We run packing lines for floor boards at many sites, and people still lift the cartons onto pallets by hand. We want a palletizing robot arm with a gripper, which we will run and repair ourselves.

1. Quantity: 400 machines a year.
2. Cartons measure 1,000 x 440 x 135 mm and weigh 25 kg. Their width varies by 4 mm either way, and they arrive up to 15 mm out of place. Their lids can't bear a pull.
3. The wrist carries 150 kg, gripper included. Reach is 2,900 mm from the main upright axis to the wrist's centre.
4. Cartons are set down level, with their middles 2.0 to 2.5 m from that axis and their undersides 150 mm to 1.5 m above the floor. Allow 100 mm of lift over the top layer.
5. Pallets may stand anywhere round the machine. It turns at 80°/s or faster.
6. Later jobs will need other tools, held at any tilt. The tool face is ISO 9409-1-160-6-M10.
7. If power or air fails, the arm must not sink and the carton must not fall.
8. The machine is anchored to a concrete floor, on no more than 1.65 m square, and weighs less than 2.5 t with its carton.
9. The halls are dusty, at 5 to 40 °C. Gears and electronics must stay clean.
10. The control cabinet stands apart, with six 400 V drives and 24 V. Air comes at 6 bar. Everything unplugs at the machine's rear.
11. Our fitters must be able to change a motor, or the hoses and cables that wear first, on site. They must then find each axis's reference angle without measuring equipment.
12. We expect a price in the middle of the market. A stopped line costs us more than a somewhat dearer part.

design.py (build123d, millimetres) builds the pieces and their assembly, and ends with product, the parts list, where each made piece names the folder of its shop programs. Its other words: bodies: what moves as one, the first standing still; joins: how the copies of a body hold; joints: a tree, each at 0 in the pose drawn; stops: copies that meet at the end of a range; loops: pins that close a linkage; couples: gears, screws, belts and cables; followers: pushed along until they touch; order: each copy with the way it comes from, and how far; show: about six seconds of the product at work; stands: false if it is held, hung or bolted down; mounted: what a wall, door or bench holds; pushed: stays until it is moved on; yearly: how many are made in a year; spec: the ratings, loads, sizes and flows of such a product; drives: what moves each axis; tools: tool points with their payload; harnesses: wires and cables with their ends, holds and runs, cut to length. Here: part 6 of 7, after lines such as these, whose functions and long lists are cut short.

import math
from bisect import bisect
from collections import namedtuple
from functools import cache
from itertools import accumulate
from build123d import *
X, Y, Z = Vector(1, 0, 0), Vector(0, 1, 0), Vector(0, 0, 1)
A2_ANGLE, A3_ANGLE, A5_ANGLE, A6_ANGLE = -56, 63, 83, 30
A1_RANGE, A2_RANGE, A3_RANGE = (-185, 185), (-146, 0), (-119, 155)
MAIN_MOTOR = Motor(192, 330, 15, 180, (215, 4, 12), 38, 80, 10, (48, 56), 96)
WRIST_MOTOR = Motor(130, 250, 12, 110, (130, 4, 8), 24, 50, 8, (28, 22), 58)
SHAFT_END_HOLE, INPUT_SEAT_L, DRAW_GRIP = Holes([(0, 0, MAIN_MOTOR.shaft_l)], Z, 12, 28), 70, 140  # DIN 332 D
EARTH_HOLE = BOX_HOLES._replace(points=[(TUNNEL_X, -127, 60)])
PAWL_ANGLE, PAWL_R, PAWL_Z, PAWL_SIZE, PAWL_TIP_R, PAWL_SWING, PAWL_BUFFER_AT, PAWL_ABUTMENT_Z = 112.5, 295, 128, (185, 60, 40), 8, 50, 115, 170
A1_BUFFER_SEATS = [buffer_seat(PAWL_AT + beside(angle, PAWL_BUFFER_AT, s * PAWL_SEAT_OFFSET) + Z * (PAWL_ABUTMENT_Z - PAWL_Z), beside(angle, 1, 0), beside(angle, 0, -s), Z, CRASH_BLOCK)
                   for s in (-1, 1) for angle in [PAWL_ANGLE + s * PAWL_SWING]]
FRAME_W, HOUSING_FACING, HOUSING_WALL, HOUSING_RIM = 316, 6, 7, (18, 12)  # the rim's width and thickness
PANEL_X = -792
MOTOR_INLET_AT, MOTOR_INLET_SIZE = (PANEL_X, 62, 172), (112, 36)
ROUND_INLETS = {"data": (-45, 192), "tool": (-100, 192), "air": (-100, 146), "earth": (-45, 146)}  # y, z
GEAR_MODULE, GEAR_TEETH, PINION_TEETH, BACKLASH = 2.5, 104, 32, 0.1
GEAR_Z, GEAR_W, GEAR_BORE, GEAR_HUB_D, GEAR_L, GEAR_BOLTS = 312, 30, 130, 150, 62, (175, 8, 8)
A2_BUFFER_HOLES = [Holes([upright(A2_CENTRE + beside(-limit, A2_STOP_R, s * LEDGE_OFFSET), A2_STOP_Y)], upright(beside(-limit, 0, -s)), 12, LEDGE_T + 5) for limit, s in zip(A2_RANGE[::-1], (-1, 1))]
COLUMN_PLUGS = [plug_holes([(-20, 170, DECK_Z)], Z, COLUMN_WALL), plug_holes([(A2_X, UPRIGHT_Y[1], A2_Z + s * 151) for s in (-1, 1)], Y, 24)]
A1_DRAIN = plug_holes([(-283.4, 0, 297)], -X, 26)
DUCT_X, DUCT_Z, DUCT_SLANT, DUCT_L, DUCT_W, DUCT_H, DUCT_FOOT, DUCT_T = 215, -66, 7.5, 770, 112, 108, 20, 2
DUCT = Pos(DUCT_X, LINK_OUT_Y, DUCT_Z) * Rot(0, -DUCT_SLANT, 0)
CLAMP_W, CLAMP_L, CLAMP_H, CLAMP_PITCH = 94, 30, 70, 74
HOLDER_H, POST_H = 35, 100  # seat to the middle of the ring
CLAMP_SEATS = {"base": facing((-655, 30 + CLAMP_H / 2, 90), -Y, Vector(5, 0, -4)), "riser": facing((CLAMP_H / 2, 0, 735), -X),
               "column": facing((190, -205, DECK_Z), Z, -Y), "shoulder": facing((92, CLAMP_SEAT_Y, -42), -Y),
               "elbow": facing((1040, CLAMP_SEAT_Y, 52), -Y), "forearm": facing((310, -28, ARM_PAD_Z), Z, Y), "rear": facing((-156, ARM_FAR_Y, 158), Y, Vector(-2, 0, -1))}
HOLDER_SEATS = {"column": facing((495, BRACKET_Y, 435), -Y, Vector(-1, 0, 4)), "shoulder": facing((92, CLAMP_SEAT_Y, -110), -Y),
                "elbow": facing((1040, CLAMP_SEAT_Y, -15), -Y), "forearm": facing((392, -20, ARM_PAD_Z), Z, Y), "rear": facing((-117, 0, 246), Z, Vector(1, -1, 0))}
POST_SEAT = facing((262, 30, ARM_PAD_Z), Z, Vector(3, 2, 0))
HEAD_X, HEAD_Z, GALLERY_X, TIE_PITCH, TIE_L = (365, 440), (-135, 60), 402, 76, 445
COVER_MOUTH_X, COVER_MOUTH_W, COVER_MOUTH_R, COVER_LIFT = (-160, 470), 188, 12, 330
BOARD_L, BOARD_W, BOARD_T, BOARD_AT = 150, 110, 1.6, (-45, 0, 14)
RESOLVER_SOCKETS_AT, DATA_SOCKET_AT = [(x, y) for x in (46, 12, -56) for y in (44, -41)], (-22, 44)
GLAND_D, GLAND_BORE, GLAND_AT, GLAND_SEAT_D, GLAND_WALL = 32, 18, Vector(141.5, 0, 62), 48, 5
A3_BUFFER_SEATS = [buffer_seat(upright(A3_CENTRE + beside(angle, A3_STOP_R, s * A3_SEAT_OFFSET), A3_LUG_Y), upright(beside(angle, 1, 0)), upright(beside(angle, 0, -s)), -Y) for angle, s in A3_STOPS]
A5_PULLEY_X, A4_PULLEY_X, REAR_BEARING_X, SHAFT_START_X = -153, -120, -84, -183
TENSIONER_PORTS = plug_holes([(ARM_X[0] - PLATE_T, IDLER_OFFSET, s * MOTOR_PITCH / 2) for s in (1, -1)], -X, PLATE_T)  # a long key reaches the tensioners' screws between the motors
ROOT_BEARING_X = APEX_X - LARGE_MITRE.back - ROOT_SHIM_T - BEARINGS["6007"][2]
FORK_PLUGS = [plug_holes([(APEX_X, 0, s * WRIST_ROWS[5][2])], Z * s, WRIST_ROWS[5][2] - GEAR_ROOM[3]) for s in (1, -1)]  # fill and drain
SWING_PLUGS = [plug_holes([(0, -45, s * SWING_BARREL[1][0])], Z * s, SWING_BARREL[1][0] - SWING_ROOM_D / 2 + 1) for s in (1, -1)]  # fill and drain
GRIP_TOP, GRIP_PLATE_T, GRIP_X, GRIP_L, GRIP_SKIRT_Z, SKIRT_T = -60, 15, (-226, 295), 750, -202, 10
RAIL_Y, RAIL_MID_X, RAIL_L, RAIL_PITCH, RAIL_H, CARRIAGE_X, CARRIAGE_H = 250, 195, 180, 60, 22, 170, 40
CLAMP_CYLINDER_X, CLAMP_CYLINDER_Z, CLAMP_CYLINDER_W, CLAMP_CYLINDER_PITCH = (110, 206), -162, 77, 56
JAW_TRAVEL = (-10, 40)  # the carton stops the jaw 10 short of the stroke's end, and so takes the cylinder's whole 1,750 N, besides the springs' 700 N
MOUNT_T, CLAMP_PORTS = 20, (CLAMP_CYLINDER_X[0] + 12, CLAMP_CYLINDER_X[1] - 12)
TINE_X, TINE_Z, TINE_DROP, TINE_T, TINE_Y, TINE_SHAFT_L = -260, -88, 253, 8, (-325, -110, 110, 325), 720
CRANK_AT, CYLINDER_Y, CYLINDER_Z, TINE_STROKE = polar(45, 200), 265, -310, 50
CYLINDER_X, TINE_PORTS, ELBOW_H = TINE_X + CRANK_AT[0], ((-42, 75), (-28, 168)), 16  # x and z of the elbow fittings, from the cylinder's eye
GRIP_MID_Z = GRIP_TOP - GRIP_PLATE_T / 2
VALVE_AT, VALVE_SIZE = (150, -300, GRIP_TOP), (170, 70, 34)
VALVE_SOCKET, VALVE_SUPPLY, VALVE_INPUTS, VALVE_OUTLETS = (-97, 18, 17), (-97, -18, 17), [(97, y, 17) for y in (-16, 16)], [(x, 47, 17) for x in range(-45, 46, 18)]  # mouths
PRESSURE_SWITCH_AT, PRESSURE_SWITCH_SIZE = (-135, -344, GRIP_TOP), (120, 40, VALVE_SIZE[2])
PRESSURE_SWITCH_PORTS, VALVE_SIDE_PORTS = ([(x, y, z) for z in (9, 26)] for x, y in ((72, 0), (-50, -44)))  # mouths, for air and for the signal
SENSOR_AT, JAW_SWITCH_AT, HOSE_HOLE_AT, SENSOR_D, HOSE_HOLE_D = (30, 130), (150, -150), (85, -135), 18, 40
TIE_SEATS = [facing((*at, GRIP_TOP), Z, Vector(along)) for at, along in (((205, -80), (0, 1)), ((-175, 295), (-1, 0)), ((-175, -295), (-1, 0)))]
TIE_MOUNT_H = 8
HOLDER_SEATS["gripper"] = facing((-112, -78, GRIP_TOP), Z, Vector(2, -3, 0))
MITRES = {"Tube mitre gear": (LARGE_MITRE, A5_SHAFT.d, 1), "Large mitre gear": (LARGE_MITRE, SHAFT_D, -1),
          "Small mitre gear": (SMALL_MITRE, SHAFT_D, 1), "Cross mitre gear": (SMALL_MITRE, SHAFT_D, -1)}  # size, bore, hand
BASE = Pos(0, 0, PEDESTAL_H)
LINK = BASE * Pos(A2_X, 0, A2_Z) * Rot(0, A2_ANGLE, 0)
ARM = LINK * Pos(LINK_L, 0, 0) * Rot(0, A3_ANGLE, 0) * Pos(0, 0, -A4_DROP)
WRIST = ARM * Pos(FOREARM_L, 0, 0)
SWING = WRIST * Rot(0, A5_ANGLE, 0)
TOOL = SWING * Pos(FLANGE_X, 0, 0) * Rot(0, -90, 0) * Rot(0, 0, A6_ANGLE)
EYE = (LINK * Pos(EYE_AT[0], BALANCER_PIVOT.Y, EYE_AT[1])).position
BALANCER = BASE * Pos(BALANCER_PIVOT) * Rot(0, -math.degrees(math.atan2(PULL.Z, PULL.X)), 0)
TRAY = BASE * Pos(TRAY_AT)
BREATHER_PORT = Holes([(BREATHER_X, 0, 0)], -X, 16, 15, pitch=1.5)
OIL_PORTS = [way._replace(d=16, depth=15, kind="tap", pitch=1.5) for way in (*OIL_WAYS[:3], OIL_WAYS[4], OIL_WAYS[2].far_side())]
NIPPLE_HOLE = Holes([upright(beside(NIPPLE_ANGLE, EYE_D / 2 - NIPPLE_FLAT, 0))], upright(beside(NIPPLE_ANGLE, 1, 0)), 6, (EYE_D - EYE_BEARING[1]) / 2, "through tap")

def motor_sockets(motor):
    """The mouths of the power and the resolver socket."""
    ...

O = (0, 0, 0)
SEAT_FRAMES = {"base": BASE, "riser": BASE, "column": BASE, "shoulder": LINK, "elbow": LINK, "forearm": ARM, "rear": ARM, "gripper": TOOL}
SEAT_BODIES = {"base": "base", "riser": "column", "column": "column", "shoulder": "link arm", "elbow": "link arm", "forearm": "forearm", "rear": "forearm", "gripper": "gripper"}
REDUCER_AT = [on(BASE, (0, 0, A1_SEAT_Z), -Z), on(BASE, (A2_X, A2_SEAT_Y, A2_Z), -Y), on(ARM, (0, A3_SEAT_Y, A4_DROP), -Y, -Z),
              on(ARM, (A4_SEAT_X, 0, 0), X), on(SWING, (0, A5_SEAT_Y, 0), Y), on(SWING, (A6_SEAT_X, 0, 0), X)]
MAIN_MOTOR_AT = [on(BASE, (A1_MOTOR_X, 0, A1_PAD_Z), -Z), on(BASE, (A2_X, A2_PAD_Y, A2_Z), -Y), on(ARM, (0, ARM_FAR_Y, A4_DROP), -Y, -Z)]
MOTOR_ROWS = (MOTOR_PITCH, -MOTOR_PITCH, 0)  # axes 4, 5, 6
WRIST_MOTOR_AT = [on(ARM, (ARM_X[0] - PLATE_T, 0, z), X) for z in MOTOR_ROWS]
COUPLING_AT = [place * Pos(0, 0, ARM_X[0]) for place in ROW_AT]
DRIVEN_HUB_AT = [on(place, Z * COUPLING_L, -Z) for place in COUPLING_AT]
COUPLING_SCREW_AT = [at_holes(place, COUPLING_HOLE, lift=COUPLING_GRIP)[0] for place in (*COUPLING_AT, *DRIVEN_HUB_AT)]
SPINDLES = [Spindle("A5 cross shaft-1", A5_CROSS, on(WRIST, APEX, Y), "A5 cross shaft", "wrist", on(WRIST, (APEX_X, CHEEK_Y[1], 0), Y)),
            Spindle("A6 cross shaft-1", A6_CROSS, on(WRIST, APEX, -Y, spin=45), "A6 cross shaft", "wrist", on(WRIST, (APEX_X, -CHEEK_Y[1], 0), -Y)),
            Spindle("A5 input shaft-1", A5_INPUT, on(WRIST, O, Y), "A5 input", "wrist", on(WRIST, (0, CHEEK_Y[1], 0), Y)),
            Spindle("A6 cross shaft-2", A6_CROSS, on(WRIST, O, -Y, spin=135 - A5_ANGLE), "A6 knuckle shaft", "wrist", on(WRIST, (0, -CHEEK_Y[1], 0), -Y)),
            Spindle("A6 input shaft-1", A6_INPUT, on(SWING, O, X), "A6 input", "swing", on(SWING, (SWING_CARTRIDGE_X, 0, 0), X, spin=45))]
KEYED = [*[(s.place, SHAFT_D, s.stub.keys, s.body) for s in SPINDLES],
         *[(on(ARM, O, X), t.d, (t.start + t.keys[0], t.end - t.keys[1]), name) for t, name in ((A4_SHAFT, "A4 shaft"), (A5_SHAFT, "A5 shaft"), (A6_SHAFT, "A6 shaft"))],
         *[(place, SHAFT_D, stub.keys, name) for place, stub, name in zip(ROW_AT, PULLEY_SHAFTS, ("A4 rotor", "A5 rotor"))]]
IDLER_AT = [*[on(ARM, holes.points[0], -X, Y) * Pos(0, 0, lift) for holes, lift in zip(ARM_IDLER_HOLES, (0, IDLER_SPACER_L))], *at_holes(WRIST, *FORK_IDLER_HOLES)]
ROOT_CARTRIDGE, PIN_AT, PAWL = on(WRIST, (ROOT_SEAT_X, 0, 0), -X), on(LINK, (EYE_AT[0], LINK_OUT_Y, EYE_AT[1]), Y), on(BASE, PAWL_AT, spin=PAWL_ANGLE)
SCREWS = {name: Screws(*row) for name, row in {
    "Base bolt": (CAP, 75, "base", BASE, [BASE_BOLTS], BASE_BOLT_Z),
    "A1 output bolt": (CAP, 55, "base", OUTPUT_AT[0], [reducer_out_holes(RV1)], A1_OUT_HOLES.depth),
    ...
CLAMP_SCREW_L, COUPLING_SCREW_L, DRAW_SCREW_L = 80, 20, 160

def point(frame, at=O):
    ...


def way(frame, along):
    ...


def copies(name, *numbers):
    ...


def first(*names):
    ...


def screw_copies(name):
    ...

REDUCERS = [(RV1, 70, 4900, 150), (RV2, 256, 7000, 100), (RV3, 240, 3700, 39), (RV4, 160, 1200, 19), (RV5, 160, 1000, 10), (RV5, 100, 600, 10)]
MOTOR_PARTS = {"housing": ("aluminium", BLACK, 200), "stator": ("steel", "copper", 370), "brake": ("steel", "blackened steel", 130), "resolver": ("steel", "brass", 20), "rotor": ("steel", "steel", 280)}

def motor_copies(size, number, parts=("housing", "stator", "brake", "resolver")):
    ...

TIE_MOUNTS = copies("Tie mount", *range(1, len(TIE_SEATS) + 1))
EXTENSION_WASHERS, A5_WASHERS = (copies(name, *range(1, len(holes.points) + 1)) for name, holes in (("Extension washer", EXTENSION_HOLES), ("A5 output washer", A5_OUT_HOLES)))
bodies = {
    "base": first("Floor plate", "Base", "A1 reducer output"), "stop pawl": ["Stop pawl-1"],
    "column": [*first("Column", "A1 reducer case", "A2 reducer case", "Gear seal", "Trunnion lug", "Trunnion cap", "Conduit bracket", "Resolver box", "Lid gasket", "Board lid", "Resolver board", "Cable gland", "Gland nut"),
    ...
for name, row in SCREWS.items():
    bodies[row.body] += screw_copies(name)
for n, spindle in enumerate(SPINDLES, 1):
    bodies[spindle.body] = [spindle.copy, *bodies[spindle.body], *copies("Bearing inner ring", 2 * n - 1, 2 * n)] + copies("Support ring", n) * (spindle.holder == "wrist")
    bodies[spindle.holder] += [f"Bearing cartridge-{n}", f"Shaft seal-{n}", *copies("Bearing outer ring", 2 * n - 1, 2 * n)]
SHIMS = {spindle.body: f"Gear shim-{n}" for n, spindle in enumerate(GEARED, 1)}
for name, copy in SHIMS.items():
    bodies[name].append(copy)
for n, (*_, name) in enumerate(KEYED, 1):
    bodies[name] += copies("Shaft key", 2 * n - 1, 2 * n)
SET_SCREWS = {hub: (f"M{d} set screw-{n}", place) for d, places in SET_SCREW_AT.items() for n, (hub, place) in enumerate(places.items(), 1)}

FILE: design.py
CLAMPS = [*copies("Cable clamp", 1, 2), *copies("Conduit clamp", 1, 2, 3, 4, 5)]
HOLDERS = {name: f"Line holder-{n}" for n, name in enumerate(HOLDER_SEATS, 1)}
for n, name in enumerate(CLAMP_SEATS, 1):
    bodies[SEAT_BODIES[name]] += [CLAMPS[n - 1], *copies("Clamp screw", 2 * n - 1, 2 * n)]
for name, copy in HOLDERS.items():
    bodies[SEAT_BODIES[name]].append(copy)

WALLS = copies("Pedestal wall", 1, 2, 3, 4)
PRESSED = {"Top plate-1": copies("Base dowel", 1, 2), "Cable tube-1": copies("Tube grommet", 1, 2), "Forearm-1": copies("Dowel", 1, 2), "Wrist fork-1": copies("Pull dowel", 1, 2, 3, 4),
           "Column-1": ["Gear seal-1", "Trunnion bush-1"], "Trunnion lug-1": ["Trunnion bush-2", "Trunnion cap-1"],
           "Root cartridge-1": first("Root bearing outer ring", "Root seal"), "Swing housing-1": ["Swing seal-1"], "Main motor rotor-1": ["Pinion-1"],  # pinion, pulleys and gears go on warm
           "Balancer head-1": first("Rod bush", "Rod wiper"), "Balancer lever-1": ["Balancer pin-1"], "Balancer pin-1": ["Eye bearing inner ring-1"], "Rod eye-1": ["Eye bearing outer ring-1"],
           **{f"Bearing cartridge-{n}": [f"Shaft seal-{n}"] for n in range(1, 6)},
           **{f"Main motor rotor-{n}": [f"A{n} reducer input-1"] for n in (2, 3)}, **{f"Belt shaft cartridge-{n}": copies("Belt shaft bearing outer ring", 2 * n - 1, 2 * n) for n in (1, 2)},
           **{f"A{n + 3} pulley shaft-1": [f"Pulley-{n + 4}", *copies("Belt shaft bearing inner ring", 2 * n - 1, 2 * n)] for n in (1, 2)},
           "A4 shaft-1": first("A4 tube pulley", "Tube bearing inner ring"), "A5 shaft-1": bodies["A5 shaft"][1:8], "A6 shaft-1": first("Small mitre gear", "Centre bearing inner ring"),
           "A5 cross shaft-1": ["Large mitre gear-1", "Pulley-1"], "A6 cross shaft-1": ["Cross mitre gear-1", "Pulley-2"], "A5 input shaft-1": ["Pulley-3"],
           "A6 cross shaft-2": ["Cross mitre gear-2", "Pulley-4"], "A6 input shaft-1": ["Small mitre gear-2"],
           "Bearing cartridge-4": ["Swing bearing inner ring-1"],  # only a push fit: this ring floats on the trunnion, and its balls hold it
           "Tool flange-1": ["Flange dowel-1"], "Gripper plate-1": ["Hose grommet-1"], "Tine bearing-1": ["Tine bush-1"], "Tine bearing-2": ["Tine bush-2"],
           **{f"Spring bracket-{n}": [f"Jaw spring-{n}"] for n in (1, 2)}}
# Retaining compound in the round seats, contact adhesive under the pads, solvent cement on the covers' spacers
BONDED = {"Base-1": ["Cable tube-1"], "Column-1": copies("Shear dowel", 1, 2), "Link arm-1": copies("Shear dowel", 3, 4, 5, 6),
          "Forearm-1": ["Tube bearing outer ring-1"], "A5 tube pulley-1": ["Centre bearing outer ring-1"], "A5 shaft-1": ["Steady bearing-1"],
          "Swing housing-1": ["Swing bearing outer ring-1"], "Fixed jaw-1": ["Jaw pad-1"], "Sliding jaw-1": ["Jaw pad-2"],
          **{f"{name} balancer cover-1": [f"Cover spacer-{n}", f"Rear cover spacer-{n}"] for n, name in enumerate(("Near", "Far"), 1)}}
joins = [*[[wall, other, "weld"] for k, wall in enumerate(WALLS) for other in ("Floor plate-1", "Top plate-1", WALLS[k - 1])],  # MAG fillet welds
         *[[copy, "Tine shaft-1", "weld"] for copy in bodies["tines"][1:7]],
         *[[f"Spring seat-{n}", f"Spring rod-{n}", "weld"] for n in (1, 2)],
         *[[copy, seat, "press"] for seat, held in PRESSED.items() for copy in held],
         *[[f"Coupling {which} hub-{n}", shaft, "clamp"] for n, driven in enumerate(first("A4 pulley shaft", "A5 pulley shaft", "A6 shaft"), 1)
           for which, shaft in (("motor", f"Wrist motor rotor-{n}"), ("shaft", driven))],
         *[[f"Bearing {which} ring-{k}", seat, "press"] for n, s in enumerate(SPINDLES, 1) for k in (2 * n - 1, 2 * n) for which, seat in (("inner", s.copy), ("outer", f"Bearing cartridge-{n}"))],
         *[[copy, seat, "glue"] for seat, held in BONDED.items() for copy in held]]


def hinge(name, parent, frame, at, axis, travel=None, moves=None):
    return {"name": name, "type": "hinge", "on": parent, "moves": moves or name, "at": point(frame, at), "axis": way(frame, axis), **({"range": list(travel)} if travel else {})}


def slide(name, parent, frame, at, axis, travel):
    return hinge(name, parent, frame, at, axis, travel) | {"type": "slide"}


CRANK_PIN = (CYLINDER_X, CYLINDER_Y, TINE_Z + CRANK_AT[1])
joints = [hinge("A1", "base", REDUCER_AT[0], O, -Z, A1_RANGE, "column"),
          hinge("A2", "column", REDUCER_AT[1], O, -Z, [limit - A2_ANGLE for limit in A2_RANGE], "link arm"),
          hinge("A3", "link arm", REDUCER_AT[2], O, -Z, [limit - A3_ANGLE for limit in A3_RANGE], "forearm"),
          hinge("A4", "forearm", REDUCER_AT[3], O, Z, (-350, 350), "wrist"),
          hinge("A5", "wrist", WRIST, O, Y, (-125 - A5_ANGLE, 125 - A5_ANGLE), "swing"),
          hinge("A6", "swing", REDUCER_AT[5], O, -Z, (-350 - A6_ANGLE, 350 - A6_ANGLE), "gripper"),
          hinge("A1 gear", "column", BASE, (0, 0, GEAR_Z), Z), hinge("A1 rotor", "column", MAIN_MOTOR_AT[0], O, -Z),
          hinge("A2 rotor", "column", MAIN_MOTOR_AT[1], O, -Z), hinge("A3 rotor", "forearm", MAIN_MOTOR_AT[2], O, -Z),
          hinge("A4 shaft", "forearm", ARM, (REAR_BEARING_X, 0, 0), X), hinge("A4 rotor", "forearm", WRIST_MOTOR_AT[0], O, Z), hinge("A5 rotor", "forearm", WRIST_MOTOR_AT[1], O, Z),
          # A4 also turns the trains of A5 and A6, and A5 that of A6. So each shaft is hinged on the link that its ratio counts from, though the
          # axis 6 motor stands on the forearm and the two shafts on axis 5 run in the fork
          hinge("A5 shaft", "wrist", WRIST, (ROOT_BEARING_X, 0, 0), X), hinge("A6 shaft", "wrist", WRIST, (ROOT_BEARING_X, 0, 0), X),
          *[hinge(s.body, carrier, s.cartridge, O, Z) for s, carrier in zip(SPINDLES, ("wrist", "wrist", "swing", "swing", "swing"))],
          hinge("stop pawl", "base", PAWL, O, Z, (-PAWL_SWING, PAWL_SWING)),
          hinge("balancer", "column", BALANCER, O, Y, (-8, 24.5)), slide("balancer rod", "balancer", BALANCER, (HEAD_X[1], 0, 0), X, (-27, 205)),
          slide("jaw", "gripper", TOOL, (CARRIAGE_X, 0, CLAMP_CYLINDER_Z), X, JAW_TRAVEL),
          hinge("tines", "gripper", TOOL, (TINE_X, 0, TINE_Z), Y, (0, 70)), hinge("tine cylinders", "gripper", TOOL, (CYLINDER_X, CYLINDER_Y, CYLINDER_Z), Y, (-1, 3)),
          slide("tine pistons", "tine cylinders", TOOL, CRANK_PIN, Z, (0, TINE_STROKE))]
loops = [{"between": ["balancer rod", "link arm"], "at": list(EYE), "axis": [0, 1, 0]}, {"between": ["tine pistons", "tines"], "at": point(TOOL, CRANK_PIN), "axis": way(TOOL, Y)}]
couples = [*[{"follows": name, "drive": f"A{axis}", "ratio": REDUCERS[axis - 1][1] * (-1 if axis in (1, 5) else 1), "between": first(f"A{axis} reducer input", f"A{axis} reducer output"), "unit": True}
             for axis, name in enumerate(("A1 gear", "A2 rotor", "A3 rotor", "A4 shaft", "A5 input", "A6 input"), 1)],
           {"follows": "A1 rotor", "drive": "A1 gear", "ratio": -GEAR_TEETH / PINION_TEETH, "between": first("Pinion", "Centre gear")},
           {"follows": "A4 rotor", "drive": "A4 shaft", "between": ["Pulley-5", "A4 tube pulley-1"], "belt": "Motor belt-1"},
           {"follows": "A5 cross shaft", "drive": "A5 input", "between": ["Pulley-1", "Pulley-3"], "belt": "Wrist belt-1"},
           {"follows": "A5 shaft", "drive": "A5 cross shaft", "ratio": 1, "between": first("Tube mitre gear", "Large mitre gear")},
           {"follows": "A5 rotor", "drive": "A5 shaft", "between": ["Pulley-6", "A5 tube pulley-1"], "belt": "Motor belt-2"},
           {"follows": "A6 knuckle shaft", "drive": "A6 input", "ratio": -1, "between": ["Cross mitre gear-2", "Small mitre gear-2"]},
           {"follows": "A6 cross shaft", "drive": "A6 knuckle shaft", "between": ["Pulley-2", "Pulley-4"], "belt": "Wrist belt-2"},
           {"follows": "A6 shaft", "drive": "A6 cross shaft", "ratio": 1, "between": first("Small mitre gear", "Cross mitre gear")}]
# Rated torque is the lesser of the reducer's and the motor's through the gearing. The counterbalance leaves axis 2 at most 5,500 N m to hold.
# The motor of A6 turns with A4 as well as with A5
drives = [{"joint": joint, "by": motor_copies(size, n, ("stator", "rotor")), "rated": rated, "peak": peak, "speed": speed, "brake": True, **({"with": also} if also else {})}
          for joint, size, n, rated, peak, speed, also in [("A1", "Main", 1, 4900, 12000, 95, None), ("A2", "Main", 2, 6200, 16000, 95, None), ("A3", "Main", 3, 3700, 9300, 90, None),
                                                           ("A4", "Wrist", 1, 1200, 2500, 140, None), ("A5", "Wrist", 2, 1000, 2500, 140, "A4"), ("A6", "Wrist", 3, 600, 1500, 220, "A5")]]
drives += [{"joint": "jaw", "by": first("Clamp cylinder", "Clamp piston"), "rated": 1750, "peak": 1870, "speed": 200},
           {"joint": "tine pistons", "by": first("Tine cylinder", "Tine piston"), "rated": 830, "peak": 966, "speed": 200}]  # both cylinders, as one body and one drive


def put(what, frame=BASE, along=None, travel=0):
    return {"put": [what] if isinstance(what, str) else what, **({"from": way(frame, along), "travel": travel} if along else {})}


def group(name, *steps):
    return {"group": name, "steps": list(steps)}


def fasten(*names):
    """A step for each pattern of these screws."""
    steps = []
    for name in names:
        row, waiting = SCREWS[name], screw_copies(name)
        for holes in row.holes:
            steps.append(put([waiting.pop(0) for _ in holes.points], row.frame, holes.out, row.length + 1))
    return steps


def fasten_singly(name, travel):
    return [put(copy, SCREWS[name].frame, SCREWS[name].holes[0].out, travel) for copy in screw_copies(name)]


def screw_in(name, start, frame, *patterns):
    outs = [holes.out for holes in patterns for _ in holes.points]
    return [put(f"{name}-{n}", frame, out, 14) for n, out in enumerate(outs, start)]


def reducer_unit(axis):
    parts = ("case", "output") if axis in (2, 3) else ("case", "output", "input")
    return put(first(*[f"A{axis} reducer {part}" for part in parts]), REDUCER_AT[axis - 1], Z, 260)


def geared_motor(axis):
    """The reducer's input gear is drawn onto the motor on the bench, and goes in with it."""
    place = MAIN_MOTOR_AT[axis - 1]
    return [group(f"A{axis} motor", put(motor_copies("Main", axis, MOTOR_PARTS)), put(f"A{axis} reducer input-1", place, Z, INPUT_SEAT_L + 5), put(f"Draw screw-{axis - 1}", place, Z, 220)),
            put(f"@A{axis} motor", place, -Z, 290), *fasten(f"A{axis} motor screw")]


def clamp_hub(which, n, travel):
    """A coupling's hub goes on its shaft, and its screw is tightened; the spider goes with the driven hub."""
    place, screw = (COUPLING_AT[n - 1], n) if which == "motor" else (DRIVEN_HUB_AT[n - 1], n + 3)
    way_in = [[37 * v for v in way(COUPLING_SCREW_AT[screw - 1], Z)], [travel * v for v in way(place, Z)]]
    return [put(f"Coupling {which} hub-{n}", place, Z, travel), {"put": [f"Coupling screw-{screw}"], "path": way_in}, *[put(f"Coupling spider-{n}", place, Z, travel)] * (which == "shaft")]


def bearing(name, n, frame, along, travel):
    return put([f"{name} inner ring-{n}", f"{name} outer ring-{n}"], frame, along, travel)


def key(n):
    return put(f"Shaft key-{n}", KEYED[(n - 1) // 2][0], X, 5)


def fit_hub(copy, frame, along, travel):
    """A hub goes on its shaft, and its set screw is tightened."""
    return [put(copy, frame, along, travel), put(*SET_SCREWS[copy], Z, 30)]


def holds_on(*names):
    """Steps for the conduit clamp and the line holder at these seats."""
    steps = []
    for name in names:
        n, frame = list(CLAMP_SEATS).index(name) + 1, SEAT_FRAMES[name]
        if name in HOLDERS:
            steps.append(put(HOLDERS[name], frame, HOLDER_SEATS[name].z_dir, 12))
        steps += [put(CLAMPS[n - 1], frame, CLAMP_SEATS[name].z_dir, 20), put(copies("Clamp screw", 2 * n - 1, 2 * n), frame, CLAMP_SEATS[name].z_dir, CLAMP_SCREW_L)]
    return steps


MESH_LEAD = 14  # of a spiral mitre gear's way into mesh, for each of its teeth


def spindle_unit(n, gear=None):
    """A short shaft is built into its cartridge on the bench, and goes in with it, turning as the spiral teeth mesh."""
    place = SPINDLES[n - 1].place
    size, _, hand = MITRES[gear[:-2]] if gear else (None,) * 3
    meshing = {"lead": hand * size.teeth * MESH_LEAD, "at": point(place)} if gear and SPINDLES[n - 1].holder == "wrist" else {}
    geared = [put(SHIMS[SPINDLES[n - 1].body], place, -Z, 30), key(2 * n - 1), *fit_hub(gear, place, -Z, 30)] if gear else [key(2 * n - 1)]
    return [group(f"spindle {n}", put(SPINDLES[n - 1].copy), *geared, bearing("Bearing", 2 * n - 1, place, Z, 130), put(f"Bearing cartridge-{n}", place, Z, 130),
                  put(f"Shaft seal-{n}", place, Z, 100), bearing("Bearing", 2 * n, place, Z, 100)), put(f"@spindle {n}", place, Z, 190) | meshing]


def through_side(step):
    """The same step, for what comes in by the connection housing's open side."""
    return {"put": step["put"], "path": [[step["travel"] * v for v in step["from"]], [-30, 0, 0], [0, 0, 115], [0, -FRAME_W, 0]]}


def block_buffers(name, frame, seats):
    return [put(f"{name}-{n}", frame, seat.z_dir, 10) for n, seat in enumerate(seats, 1)]


def belt(copy, n, off_belt):
    """The endless belt is not wound but slid onto its pulleys from the side"""
    place = IDLER_AT[n - 1]
    return [{"put": [copy], "in_place": "wound"}, {"put": [f"Belt tensioner-{n}"], "path": [[off_belt.length * v for v in way(place, off_belt)], [140 * v for v in way(place, Z)]]}]


pedestal_steps = [put("Floor plate-1"), *[put(wall, BASE, Z, 50) for wall in WALLS], put("Top plate-1", BASE, Z, 50), put(copies("Base dowel", 1, 2), BASE, Z, 30),
                  put(copies("Anchor stud", *range(1, 13)), BASE, Z, 30), put(copies("Anchor nut", *range(1, 13)), BASE, Z, 50)]

turntable_steps = [
    group("A1 gearing", put(reducer_unit(1)["put"]), put("Centre gear-1", BASE, Z, 20), *fasten("Gear screw")),
    group("base", put("Base-1"), *block_buffers("Crash block", BASE, A1_BUFFER_SEATS), *fasten("A1 buffer screw"), put("Stop pawl-1", BASE, Z, 50), put("Pawl screw-1", BASE, Z, 90)),
    group("turntable", put("Column-1"), *screw_in("Taper plug", 1, BASE, A1_DRAIN), put("Gear seal-1", BASE, -Z, 140), put("@A1 gearing", BASE, -Z, 260), *fasten("A1 case bolt"), put("@base", BASE, -Z, 150),
          *fasten("A1 output bolt"), put("Cable tube-1", BASE, -Z, 400), put("Tube grommet-1", BASE, -Z, 10), put("Tube grommet-2", BASE, Z, 10), *holds_on("riser")),
    put("@turntable", BASE, Z, 50), *fasten_singly("Base bolt", 150),
    *[put(f"Guard band-{n}", BASE, out, 600) for n, out in ((1, Y), (2, -Y))], *fasten("Band screw"),
    *[put(f"Bright ring-{n}", BASE, out, 600) for n, out in ((1, Y), (2, -Y))], *fasten("Ring screw"),
    put("Connection housing-1", BASE, -X, 100), *map(through_side, [*fasten("Frame screw", "Earth screw"), *holds_on("base")]),
    put(first("Motor inlet", "Data inlet", "Tool inlet", "Air inlet", "Earth inlet"), BASE, -X, 20), *fasten("Inlet screw"), put(copies("Inlet nut", 1, 2, 3, 4), BASE, X, 12)]
column_steps = [
    group("A1 motor", put(motor_copies("Main", 1, MOTOR_PARTS)), *fit_hub("Pinion-1", BASE, -Z, 70)), put("@A1 motor", BASE, Z, 100), *fasten("A1 motor screw"),
    reducer_unit(2), *fasten("A2 case bolt"), *geared_motor(2),
    *screw_in("Oil plug", 1, BASE, *COLUMN_PLUGS), *screw_in("Stop buffer", 1, BASE, *A2_BUFFER_HOLES),
    group("resolver box", put("Resolver box-1"), put("Cable gland-1", BASE, X, 15), put("Gland nut-1", BASE, -X, 12), put("Resolver board-1", BASE, Z, 130), *fasten("Board screw")),
    put("@resolver box", BASE, Z, 50), *fasten("Tray screw"),
    put("Link arm-1", BASE, -Y, 400), *fasten("A2 output bolt"), put("Trunnion bush-1", BASE, -Y, 30), put(copies("Shear dowel", *range(1, 7)), BASE, -Y, 25)]
balancer_steps = [
    group("rod eye", put("Rod eye-1"), bearing("Eye bearing", 1, BASE, Y, 40), put("Eye circlip-1", BASE, Y, 10), put("Balancer pin-1", BASE, -Y, 45), put("Pin circlip-1", BASE, Y, 10),
          *screw_in("Grease nipple", 1, BALANCER, NIPPLE_HOLE), put("Rod stud-1", BALANCER, -X, 35)),
    *[group(f"{name} cover", put(f"{name.capitalize()} balancer cover-1"), put([f"Cover spacer-{n}", f"Rear cover spacer-{n}"], BASE, inward, 120)) for name, n, inward in (("near", 1, Y), ("far", 2, -Y))],
    group("piston", put("Piston-1"), put("Piston O-ring-1", BALANCER, X, 20), put("Piston rod-1", BALANCER, X, 20), *fasten("Piston screw"), put("Piston seal-1", BALANCER, -X, 60),
          {"put": copies("Guide tape", 1, 2), "in_place": "wound"}),
    group("head", put("Balancer head-1"), put("Rod bush-1", BALANCER, X, 50), put("Rod wiper-1", BALANCER, X, 10), put("Rod seal-1", BALANCER, -X, 25),
          put("Barrel seal-1", BALANCER, -X, 15), *screw_in("Oil plug", 4, BALANCER, *OIL_PORTS[:2]),
          *screw_in("Filling valve", 1, BALANCER, OIL_PORTS[4]), *screw_in("Pressure gauge", 1, BALANCER, OIL_PORTS[2]), *screw_in("Accumulator", 1, BALANCER, OIL_PORTS[3])),
    group("balancer", put("Crosshead-1"), *screw_in("Breather", 1, BALANCER, BREATHER_PORT),
          put(copies("Tie rod", 1, 2, 3, 4), BALANCER, X, 25), put("Balancer barrel-1", BALANCER, X, 440), put("@piston", BALANCER, X, 380), put("@head", BALANCER, X, 520),
          put(copies("Tie rod nut", 1, 2, 3, 4), BALANCER, X, 20), put("@rod eye", BALANCER, X, 40), put("Cover stay-1", BASE, -Y, 90), put("Cover stay-2", BASE, Y, 90), *fasten("Stay screw")),
    {"put": ["@balancer"], "path": [[0, -25, 0], [-200, 0, 400]]},
    group("lug", put("Trunnion lug-1"), put("Trunnion bush-2", BASE, Y, 25), put("Trunnion cap-1", BASE, -Y, 10)), put("@lug", BASE, -Y, 40), *fasten("Lug bolt"),
    put("Balancer lever-1", BASE, -Y, 60), *fasten("Pin screw", "Lever bolt"),  # the pin's screw draws the lever home
    *[{"put": [f"@{name} cover"], "path": [[0, aside, 0], [COVER_LIFT * v for v in way(BALANCER, Z)]]} for name, aside in (("far", 0.5), ("near", -8))],
    put(copies("Cover washer", 1, 2), BASE, -Y, 10), put(copies("Cover washer", 3, 4), BASE, Y, 10), *fasten("Balancer cover screw", "Rear cover screw"),
    put("Conduit bracket-1", BASE, -Y, 100), *fasten("Bracket screw"), *holds_on("column", "shoulder", "elbow"), put("Holder nut-1", BASE, Y, 10)]
wrist_steps = [
    group("centre shaft", put("A6 shaft-1"), *[put(copy, ARM, X, 30) for copy in first("Thrust housing washer", "Front thrust bearing", "Thrust shaft washer")], key(16), *fit_hub("Small mitre gear-1", ARM, X, 30)),
    group("root cartridge", put("Root cartridge-1"), bearing("Root bearing", 1, ARM, X, 25), put("Root circlip-1", ARM, X, 10), put("Root seal-1", ARM, -X, 12)),
    group("long shafts", put("A5 shaft-1"), put("Steady bearing-1", ARM, -X, 570), put("Small needle bearing-1", ARM, X, 25),
          put("@root cartridge", ARM, X, 100), put("Root shim-1", ARM, X, 35), key(14), *fit_hub("Tube mitre gear-1", ARM, X, 30), put("@centre shaft", ARM, X, 1200)),
    group("swing", put("Swing housing-1"), bearing("Swing bearing", 1, ARM, -Y, 20), put("Swing seal-1", ARM, -Y, 10), *screw_in("Taper plug", 6, SWING, *SWING_PLUGS),
          *spindle_unit(5, "Small mitre gear-2"), *fasten("Swing cartridge screw"), key(10), reducer_unit(6), *fasten("A6 case bolt"),
          put("Tool flange-1", TOOL, -Z, 10), *fasten("A6 output bolt"), put("Flange dowel-1", TOOL, -Z, 15), reducer_unit(5), *fasten("A5 case bolt")),
    group("outer shaft", put("A4 shaft-1"), key(12)),
    group("wrist", put("Wrist fork-1"), put("@long shafts", ARM, -X, 200), *fasten("Root cartridge screw"), *screw_in("Taper plug", 4, WRIST, *FORK_PLUGS),
          *spindle_unit(1, "Large mitre gear-1"), *spindle_unit(2, "Cross mitre gear-1"), put("@swing", SWING, X, 220),
          put(copies("Pull dowel", 1, 2, 3, 4), ARM, Y, 35), put(A5_WASHERS, ARM, Y, 15), *fasten("A5 output bolt"), *spindle_unit(3), *spindle_unit(4, "Cross mitre gear-2"), *fasten("Cartridge screw"),
          *[step for n in (1, 2, 3, 4) for step in (put(f"Support ring-{n}", SPINDLES[n - 1].place, Z, 35), key(2 * n), *fit_hub(f"Pulley-{n}", SPINDLES[n - 1].place, Z, 35))],
          *belt("Wrist belt-1", 3, Y * 6), *belt("Wrist belt-2", 4, Y * 6), *fasten("Wrist tensioner screw"), put("Belt cover-1", ARM, -Y, 50), put("Belt cover-2", ARM, Y, 50), *fasten("Belt cover screw"),
          put(reducer_unit(4)["put"], ARM, -X, 1050), *fasten("A4 output bolt"), bearing("Middle bearing", 3, ARM, -X, 930), put("@outer shaft", ARM, -X, 1000),
          *[bearing("Middle bearing", n, ARM, -X, 45) for n in (2, 1)])]
forearm_steps = [
    *[group(f"belt shaft {n}", put(f"A{n + 3} pulley shaft-1"), bearing("Belt shaft bearing", 2 * n - 1, ARM, X, 90), put(f"Belt shaft cartridge-{n}", ARM, X, 90),
            bearing("Belt shaft bearing", 2 * n, ARM, X, 20), key(16 + 2 * n)) for n in (1, 2)],
    *[group(f"wrist motor {n}", put(motor_copies("Wrist", n, MOTOR_PARTS)), *clamp_hub("motor", n, 35)) for n in (1, 2, 3)],
    group("forearm", put("Forearm-1"), put(copies("Dowel", 1, 2), ARM, -X, 15), *[put(f"@belt shaft {n}", ARM, -X, 220) for n in (1, 2)], *fasten("Belt cartridge screw"),
          *[step for n in (1, 2) for step in (*fit_hub(f"Pulley-{n + 4}", ARM, -X, 130), key(15 + 2 * n), *clamp_hub("shaft", n, 60))], reducer_unit(3), *fasten("A3 case bolt"),
          *geared_motor(3), *block_buffers("Block buffer", ARM, A3_BUFFER_SEATS), *fasten("A3 buffer screw"),
          put("Arm extension-1", ARM, X, 20), put(EXTENSION_WASHERS, ARM, X, 200), *fasten("Extension bolt")),
    put("@forearm", ARM, Y, 60), *fasten("A3 output bolt"), put("Elbow cover-1", LINK, -Y, 30), *fasten("Elbow cover screw"), put("@wrist", ARM, X, 1000), *fasten_singly("A4 case bolt", 41),
    bearing("Tube bearing", 1, ARM, -X, 150),  # the long shafts pass the empty seat with 13 of play; the bearing follows in plain view, warm
    key(11), *fit_hub("A4 tube pulley-1", ARM, -X, 130), *belt("Motor belt-1", 1, X * -4.5), *fasten("A4 tensioner screw"),
    key(13), *fit_hub("A5 tube pulley-1", ARM, -X, 100), put("Tensioner spacer-1", ARM, -X, 140), *belt("Motor belt-2", 2, X * -4.5), *fasten("A5 tensioner screw"),
    bearing("Centre bearing", 1, ARM, -X, 75), put("Centre spacer-1", ARM, -X, 65), key(15), *clamp_hub("shaft", 3, 60),
    put("Motor plate-1", ARM, -X, 20), *fasten("Motor plate screw"), *[put(f"@wrist motor {n}", ARM, -X, 60) for n in (1, 2, 3)], *fasten("Wrist motor screw"),
    # The belts are tensioned through the ports, and measured through the hatch
    *screw_in("Taper plug", 2, ARM, TENSIONER_PORTS), put("Belt hatch-1", ARM, Y, 10), *fasten("Hatch screw"), put("Line post-1", ARM, Z, 12), *holds_on("forearm", "rear")]
gripper_steps = [
    group("tines", put("Tine shaft-1"), *[put(copy, TOOL, Y * s, 270) for copy, s in (("Tine-2", -1), ("Tine-3", 1), ("Tine crank-1", -1), ("Tine crank-2", 1), ("Tine-1", -1), ("Tine-4", 1))],
          *[step for n, s in ((1, -1), (2, 1)) for step in (group(f"tine bearing {n}", put(f"Tine bearing-{n}"), put(f"Tine bush-{n}", TOOL, Y, 25)), put(f"@tine bearing {n}", TOOL, Y * s, 40))]),
    group("fixed jaw", put("Fixed jaw-1"), put("Jaw pad-1", TOOL, X, 10), put("@tines", TOOL, -X, 140), put(copies("Cylinder pivot", 1, 2), TOOL, -X, 10), *fasten("Block screw"),
          *[step for n, s in ((1, -1), (2, 1)) for step in (put([f"Tine cylinder-{n}", f"Tine piston-{n}"], TOOL, Y * s, 20), put(copies("Shoulder screw", n, n + 2), TOOL, Y * s, 30))]),
    group("clamp cylinder", put(first("Clamp cylinder", "Clamp piston")), put("Cylinder mount-1", TOOL, -X, 10), *fasten("Cylinder screw")),
    group("gripper", put("Gripper plate-1"), put([*TIE_MOUNTS, HOLDERS["gripper"]], TOOL, Z, 12), put("Hose guard-1", TOOL, Z, 10), *fasten("Guard screw"), put(copies("Guard nut", 1, 2), TOOL, Z, 12),
          put("Hose grommet-1", TOOL, Z, 10), *[put([f"Rail-{n}", f"Carriage-{n}"], TOOL, -Z, 10) for n in (1, 2)],
          *[put(copies("Rail screw", *numbers), TOOL, -Z, 45) | {"aside": {f"Carriage-{n}": [shift * v for v in way(TOOL, X)] for n in (1, 2)}} for numbers, shift in (((1, 4), 30), ((2, 3, 5, 6), -35))],
          put("Sliding jaw-1", TOOL, -Z, 10), *fasten("Carriage screw"), put("Jaw pad-2", TOOL, -X, 10), put("@clamp cylinder", TOOL, -Z, 30), put(copies("Spring bracket", 1, 2), TOOL, -Z, 30), *fasten("Mount screw"),
          put(copies("Jaw spring", 1, 2), TOOL, -X, 10),  # a clamp squeezes each spring until its rod is screwed on
          *[step for n in (1, 2) for step in (group(f"spring rod {n}", put(f"Spring rod-{n}"), put(f"Spring seat-{n}", TOOL, -X, 10)), put(f"@spring rod {n}", TOOL, -X, 420))], *fasten("Rod screw"),
          put("@fixed jaw", TOOL, -X, 120), *fasten("Fixed jaw screw"), put("Gripper end-1", TOOL, -Y, 15), put("Gripper end-2", TOOL, Y, 15), put("Gripper side-1", TOOL, X, 15),
          *fasten("Skirt screw", "Jaw corner screw", "Side corner screw"), put(first("Valve terminal", "Pressure switch"), TOOL, Z, 10), *fasten("Valve screw"),
          *[put(copy, TOOL, Z, 55) for copy in first("Carton sensor", "Jaw switch")]),
    put("Gripper adapter-1", TOOL, -Z, 90), put("@gripper", TOOL, -Z, 80), *fasten("Gripper bolt")]
closing_steps = [put("Cable duct-1", LINK, -Y, 120), *fasten("Duct screw"), put("Lid gasket-1", BASE, Z, 30), put("Board lid-1", BASE, Z, 30), *fasten("Lid screw"),
                 put("Connection gasket-1", BASE, -Y, 30), put("Connection cover-1", BASE, -Y, 30), *fasten("Connection cover screw"), put("Carton-1", TOOL, -Y, 800)]


# ======== Wiring. The controller stands in a cabinet of its own, and its cables plug into the connection housing.
# Motor inlet: six servo drives, 400 V, each with earth and a 24 V brake output of 1 A; the stop circuit cuts both.
# Over a full-load cycle axes 1 to 3 take 14 A and axes 4 to 6 take 5 A; at rated torque, 17 A and 7 A.
# Data inlet: 24 V, 0.3 A and RS-485 for the resolver board, which feeds and reads the six resolvers and winding sensors.
# Tool inlet: 24 V, 0.5 A, three valve outputs and three sensor inputs for the valve terminal; without power its valves spring to the gripping side. Air inlet: 6 bar.
# Earth inlet: bonds base and pedestal to the cabinet; column and forearm are earthed through the bare flanges of their motors. The cabinet fuses each supply.
def end(copy, kind, frame, at, out, **more):
    return {"on": copy, "by": kind, "at": point(frame, at), "out": way(frame, out), **more}


def inlet(name, kind):
    return end("Connection housing-1", kind, BASE, (PANEL_X + 12, *ROUND_INLETS[name]), X, drawn=f"{name.capitalize()} inlet-1", fitted_in_place=True)


def grips(kind, holders, seats, height):
    return {f"{name} {kind}": {"by": copy, "at": point(SEAT_FRAMES[name], seat.origin + seat.z_dir * height), "along": way(SEAT_FRAMES[name], seat.x_dir)} for copy, (name, seat) in zip(holders, seats.items())}


def led(frame, *points):
    return [point(frame, p) for p in points]


def covered(cover, *via):
    return {"via": list(via), "cover": cover}


MOTORS = [(f"{size} motor housing-{n}", motor, place) for size, motor, places in (("Main", MAIN_MOTOR, MAIN_MOTOR_AT), ("Wrist", WRIST_MOTOR, WRIST_MOTOR_AT)) for n, place in enumerate(places, 1)]
POWER_CORES = [("U", "black"), ("V", "brown"), ("W", "grey"), ("PE", "green-yellow"), ("BRAKE_P", "red"), ("BRAKE_N", "blue")]
RESOLVER_CORES = [("EXC_P", "white"), ("SIN{}", "green"), ("COS{}", "grey"), ("TEMP{}", "blue"), ("EXC_N", "brown"), ("VMID", "yellow"), ("VMID", "pink"), ("GND", "red")]
TOOL_CORES = [[net, str(pin), str(pin), colour, 0.5 if pin < 3 else 0.05] for pin, (net, colour) in
              enumerate([("+24V_TOOL", "white"), ("0V_TOOL", "brown"), ("UNCLAMP", "green"), ("NEAR_TINES", "yellow"), ("FAR_TINES", "grey"), ("CARTON", "pink"), ("JAW_ON_CARTON", "blue"), ("CLAMP_PRESSURE", "red")], 1)]
TOOL_CABLE, AIR_HOSE = {"kind": "8x0.14 screened robot cable", "d": 5.4, "cores": TOOL_CORES}, {"kind": "black PU hose 8x6", "d": 8}
VALVES = TOOL * Pos(VALVE_AT)
LINE_HOLDS = grips("holder", HOLDERS.values(), HOLDER_SEATS, HOLDER_H)


def couplers(out, other):
    """Behind the forearm the tool line, which wears first, plugs onto the cable set"""
    return {name: {"body": "forearm", "by": kind, "at": point(ARM, at), "out": way(ARM, out), "mates": f"{other}.{name}"}
            for name, kind, at in (("tool plug", "M12 8", (160, 94, 230)), ("air plug", "fitting", (160, 112, 230)))}


# Each motor has one sheathed and screened servo cable; its brake pair has a screen of its own, and the same 600 V insulation as the phases.
# The cables twist along axis 1 over the 600 from the cable tube's foot to the riser clamp: 310 degrees a metre, of the 360 that they are made for.
# The cable set stays above the base's underside, and both of its clamps at axis 1 are reached from outside.
cable_set = {
    "name": "Cable set", "after": "Gripper bolt-6",
    "ends": {"motors": end("Connection housing-1", "heavy-duty 36", BASE, Vector(MOTOR_INLET_AT) + X * 14, X, drawn="Motor inlet-1", amps=25), "data": inlet("data", "M23 12"),
             "tool": inlet("tool", "M23 9"), "air": end("Air inlet-1", "fitting", BASE, (PANEL_X + 12, *ROUND_INLETS["air"]), X), **couplers(X, "Tool line"),
             **{f"{kind} {axis}": end(copy, plug, place, mouth, -Y, keyed="coded insert, and the lead's length") for axis, (copy, motor, place) in enumerate(MOTORS, 1)
                for kind, plug, mouth in zip(("power", "resolver"), ("M23 6", "M23 12"), motor_sockets(motor))},
             **{f"J{n}": {"board": "Resolver board-1", "ref": f"J{n}", "out": [0, 0, 1], "fitted_in_place": True, "keyed": "numbered sleeve"} for n in range(1, 8)}},
    "holds": {**grips("clamp", CLAMPS, CLAMP_SEATS, CLAMP_H / 2), **{f"{name} holder": LINE_HOLDS[f"{name} holder"] for name in ("column", "shoulder", "elbow", "forearm")},
              "breakout": {"at": point(BASE, (-5, 160, 735)), "along": [0, 0, -1]},
              "gland": {"by": "Cable gland-1", "at": point(TRAY, GLAND_AT + X * 8), "along": [1, 0, 0]},
              "conduit end": {"at": point(ARM, (300, 103, 236)), "along": way(ARM, -X)}},
    "runs": [covered("braid", "motors", 160, "base clamp"), ["data", 205, "base clamp"], ["tool", 230, "base clamp"], ["air", 205, "base clamp"],
             covered("braid", "base clamp", 1305, *led(BASE, (-570, 28, 52), (-480, 18, 46), (-300, 0, 28), (-130, 0, 30), (-25, 0, 98), (0, 0, 250)), "riser clamp", 275, *led(BASE, (-3, 80, 830)), "breakout",
                     655, *led(BASE, (10, 140, 660), (50, 72, 618), (105, 28, 610), (160, 12, 555), (185, -15, 455), (190, -110, 412)), "column clamp"),
             covered("conduit 40", "column clamp", 700, *led(BASE, (195, -330, 420), (235, -425, 500), (330, -410, 660)), "shoulder clamp",
                     958, *led(LINK * DUCT, (20, -72, 24), (DUCT_L - 20, -72, 16)), "elbow clamp", 870, *led(ARM, (40, -420, 135), (240, -350, 170), (305, -170, 170)), "forearm clamp",
                     600, *led(ARM, (285, 90, 178), (170, 160, 195), (0, 160, 205)), "rear clamp"),
             covered("conduit 17", "breakout", 1115, *led(BASE, (0, 140, 630), (40, 60, 565), (95, -15, 555), (160, -55, 525), (245, -75, 450), (262, -150, 410), (380, -230, 392), (500, -300, 372), (528, -375, 350)),
                     "column holder", 640, "shoulder holder", 950, *led(LINK * DUCT, (20, -72, -30), (DUCT_L - 20, -72, -40)), "elbow holder",
                     1260, *led(ARM, (0, -375, -185), (165, -355, -205), (300, -330, -275), (400, -270, -130), (415, -180, 100)), "forearm holder",
                     240, *led(ARM, (385, 75, 200)), "conduit end"), ["conduit end", 100, "tool plug"], ["conduit end", 145, "air plug"],
             ["breakout", 370, *led(BASE, (-15, 200, 660), (-90, 280, 640), (-165, 245, 625)), "power 1"],
             ["breakout", 660, *led(BASE, (10, 190, 620), (90, 270, 530), (270, 370, 460)), "power 2"],
             covered("braid", "breakout", 520, *led(BASE, (15, 175, 600), (80, 215, 495), (138, 282, 442), (100, 325, 432)), "gland"),
             ["gland", 595, *led(BASE, (115, 330, 500), (35, 335, 630), (-130, 280, 675)), "resolver 1"],
             ["gland", 435, *led(BASE, (190, 365, 440), (320, 430, 480)), "resolver 2"],
             *[["gland", 230 - x, *led(TRAY, (BOARD_AT[0] + x + 50, 0.8 * y, GLAND_AT.Z)), f"J{n}"] for n, (x, y) in enumerate((*RESOLVER_SOCKETS_AT, DATA_SOCKET_AT), 1)],
             ["rear clamp", 390, *led(ARM, (-280, 260, 85)), "power 3"], ["rear clamp", 455, *led(ARM, (-305, 290, 80)), "resolver 3"],
             *[run for axis, z, length in zip((4, 5, 6), MOTOR_ROWS, (305, 480, 345))
               for run in (["rear clamp", length, *led(ARM, (-325, 225, 0.8 * z + 20)), f"power {axis}"], ["rear clamp", length + 75, *led(ARM, (-375, 240, 0.8 * z + 20)), f"resolver {axis}"])]],
    "cables": [*[{"kind": f"4x{area}+2x0.5 screened robot cable 600 V, PUR sheath, for torsion", "d": d, "from": "motors", "to": f"power {axis}",
                  "cores": [[net if net == "PE" else f"{net}{axis}", str(6 * axis - 6 + pin), str(pin), colour + " 0.5 mm2" * (pin > 4), amps if pin < 4 else int(pin > 4)]
                            for pin, (net, colour) in enumerate(POWER_CORES, 1)]} for axis, (area, d, amps) in enumerate([(4, 13, 14)] * 3 + [(1, 9.5, 5)] * 3, 1)],
               *[{"kind": "8x0.14 screened robot cable, twisted pairs", "d": 5.4, "from": f"J{axis}", "to": f"resolver {axis}",
                  "cores": [[net.format(axis), str(pin), str(pin), colour, 0.05] for pin, (net, colour) in enumerate(RESOLVER_CORES, 1)]} for axis in range(1, 7)],
               {"kind": "4x0.25 screened robot cable, twisted pairs", "d": 5.3, "from": "data", "to": "J7",
                "cores": [["+24V", "1", "1", "red", 0.3], ["GND", "2", "4", "blue", 0.3], ["RS485_A", "3", "2", "white", 0.05], ["RS485_B", "4", "5", "brown", 0.05]]},
               {"from": "tool", "to": "tool plug", **TOOL_CABLE}, {"from": "air", "to": "air plug", **AIR_HOSE}]}
# From the post the tool line arches over the wrist's root and hangs in a free loop to the gripper. It is cut for palletizing: while it is fitted, the controller keeps
# axis 4 within 60 degrees each way, axis 5 from 20 to 110, and axis 6 within 100 each way of where it stands.
tool_line = {
    "name": "Tool line", "after": "Gripper bolt-6",
    "ends": {**couplers(-X, "Cable set"), "valves": end("Valve terminal-1", "M12 8", VALVES, VALVE_SOCKET, -X), "supply": end("Valve terminal-1", "fitting", VALVES, VALVE_SUPPLY, -X)},
    "holds": {"conduit start": {"at": point(ARM, (30, 112, 280)), "along": way(ARM, (-4, 1, 1))}, **{name: LINE_HOLDS[name] for name in ("rear holder", "gripper holder")},
              "post": {"by": "Line post-1", "at": point(ARM, POST_SEAT.origin + Z * POST_H), "along": way(ARM, POST_SEAT.x_dir)}},
    "runs": [["tool plug", 110, "conduit start"], ["air plug", 145, "conduit start"],
             covered("conduit 17", "conduit start", 360, *led(ARM, (-100, 135, 285), (-165, 80, 283)), "rear holder", 410, *led(ARM, (-20, -45, 285), (130, 10, 262)), "post",
                     1600, *led(ARM, (520, 170, 240), (790, 130, 230), (870, -80, 130), (830, -200, -80), (980, -140, -215)), "gripper holder"),
             ["gripper holder", 265, "valves"], ["gripper holder", 320, "supply"]],
    "cables": [{"from": "tool plug", "to": "valves", **TOOL_CABLE}, {"from": "air plug", "to": "supply", **AIR_HOSE}]}


def gripper_line(name, after, ends, cable, *route):
    """route: free lengths, points, and ties as Tie(mount, distance from its middle)."""
    holds, run = {}, []
    for item in route:
        if isinstance(item, Tie):
            seat = TIE_SEATS[item.mount]
            holds[f"tie {item.mount}"] = {"tie": TIE_MOUNTS[item.mount], "at": point(TOOL, seat.from_local_coords((0, item.across, TIE_MOUNT_H + cable["d"] / 2))), "along": way(TOOL, seat.x_dir)}
        run.append(f"tie {item.mount}" if isinstance(item, Tie) else point(TOOL, item) if isinstance(item, tuple) else item)
    source, load = ends
    return {"name": name, "after": after, "ends": ends, "holds": holds, "runs": [[source, *run, load]], "cables": [{"from": source, "to": load, **cable}]}


def hose(name, outlet, copy, port, out, *route):
    ends = {"valve": end("Valve terminal-1", "fitting", VALVES, VALVE_OUTLETS[outlet], Y), "port": end(copy, "fitting", TOOL, port, out)}
    return gripper_line(name, "Jaw switch-1", ends, THIN_HOSE, *route)


def tine_hose(s, k, *route):
    """From its last tie it passes over the fixed jaw and down to elbow k of the cylinder on side s."""
    x, y, z = CYLINDER_X + TINE_PORTS[k][0], s * (291 + 8 * k), CYLINDER_Z + TINE_PORTS[k][1] + ELBOW_H
    return hose(f"{'Near' if s < 0 else 'Far'} tine hose {k + 1}", 2 + 2 * s + (1 - k if s < 0 else k), f"Tine cylinder-{1 + (s > 0)}", (x, s * CYLINDER_Y, z), Z, *route,
                TINE_HOSE_L[k], (-245, y, -38), (x - 8, s * (272 + 10 * k), -72))


def sensor_cable(name):
    return {"kind": "3x0.14 flex cable", "d": 3.5, "cores": [["+24V_TOOL", "1", "1", "brown", 0.03], ["0V_TOOL", "2", "3", "blue", 0.03], [name, "3", "2", "black", 0.01]]}


def sensor_lead(name, at, socket, *route):
    ends = {"sensor": end(f"{name}-1", "lead", TOOL, (*at, GRIP_TOP + 16), Z), "input": end("Valve terminal-1", "M8 3", VALVES, socket, X, keyed="numbered sleeve")}
    return gripper_line(f"{name} lead", "Jaw switch-1", ends, sensor_cable(name), *route)


def pressure_line(k, name, kinds, cable, length):
    ends = {"switch": end("Pressure switch-1", kinds[0], TOOL * Pos(PRESSURE_SWITCH_AT), PRESSURE_SWITCH_PORTS[k], X), "valves": end("Valve terminal-1", kinds[1], VALVES, VALVE_SIDE_PORTS[k], -X)}
    return gripper_line(name, "Jaw switch-1", ends, cable, length)


Tie = namedtuple("Tie", "mount across")
TINE_HOSE_L, THIN_HOSE = (350, 240), {"kind": "black PU hose 6x4", "d": 6}
earth_lead = {"name": "Earth lead", "after": "Inlet nut-4", "runs": [["inlet", 250, *led(BASE, (-690, -50, 95), (-625, -65, 62)), "base"]], "wires": [["PE", "inlet.1", "base.1", "6 mm2 green-yellow"]],
              "ends": {"inlet": end("Earth inlet-1", "screw", BASE, (PANEL_X + 12, *ROUND_INLETS["earth"]), X),
                       "base": end("Earth screw-1", "ring M8", BASE, EARTH_HOLE.over(HOUSING_WALL).points[0], Y, row=[-1, 0, 0])}}
harnesses = [cable_set, tool_line, earth_lead,
             *[tine_hose(-1, k, 345 - 35 * k, (60, -205 - 14 * k, -40), (-70, -262 - 8 * k, -32), Tie(2, 8 * k - 4)) for k in (0, 1)],
             *[hose(f"Clamp hose {k + 1}", k + 2, "Clamp cylinder-1", (x, -15 - CLAMP_CYLINDER_W / 2, CLAMP_CYLINDER_Z), -Y, length,
                    (105 + 12 * k, -190, -30), (HOSE_HOLE_AT[0] - 5 + 10 * k, HOSE_HOLE_AT[1], GRIP_MID_Z), (HOSE_HOLE_AT[0] + 12 * k, HOSE_HOLE_AT[1], -130), (x - 15, -105, -155))
               for k, (x, length) in enumerate(zip(CLAMP_PORTS, (322, 400)))],
             *[tine_hose(1, k, 182, Tie(0, 9 - 9 * k), 640 + 12 * k, (190 + 10 * k, 70, -54), (70, 235 + 8 * k, -55), Tie(1, 4 - 8 * k)) for k in (0, 1)],
             sensor_lead("Carton sensor", SENSOR_AT, VALVE_INPUTS[0], 370, (70, 125, -22), (205, 60, -42), Tie(0, -9), 295, (305, -270, -45)),
             sensor_lead("Jaw switch", JAW_SWITCH_AT, VALVE_INPUTS[1], 240, (180, -170, -20), (290, -250, -40)),
             pressure_line(0, "Pressure switch hose", ("fitting", "fitting"), THIN_HOSE, 165), pressure_line(1, "Pressure switch lead", ("lead", "M8 3"), sensor_cable("Pressure switch"), 138)]
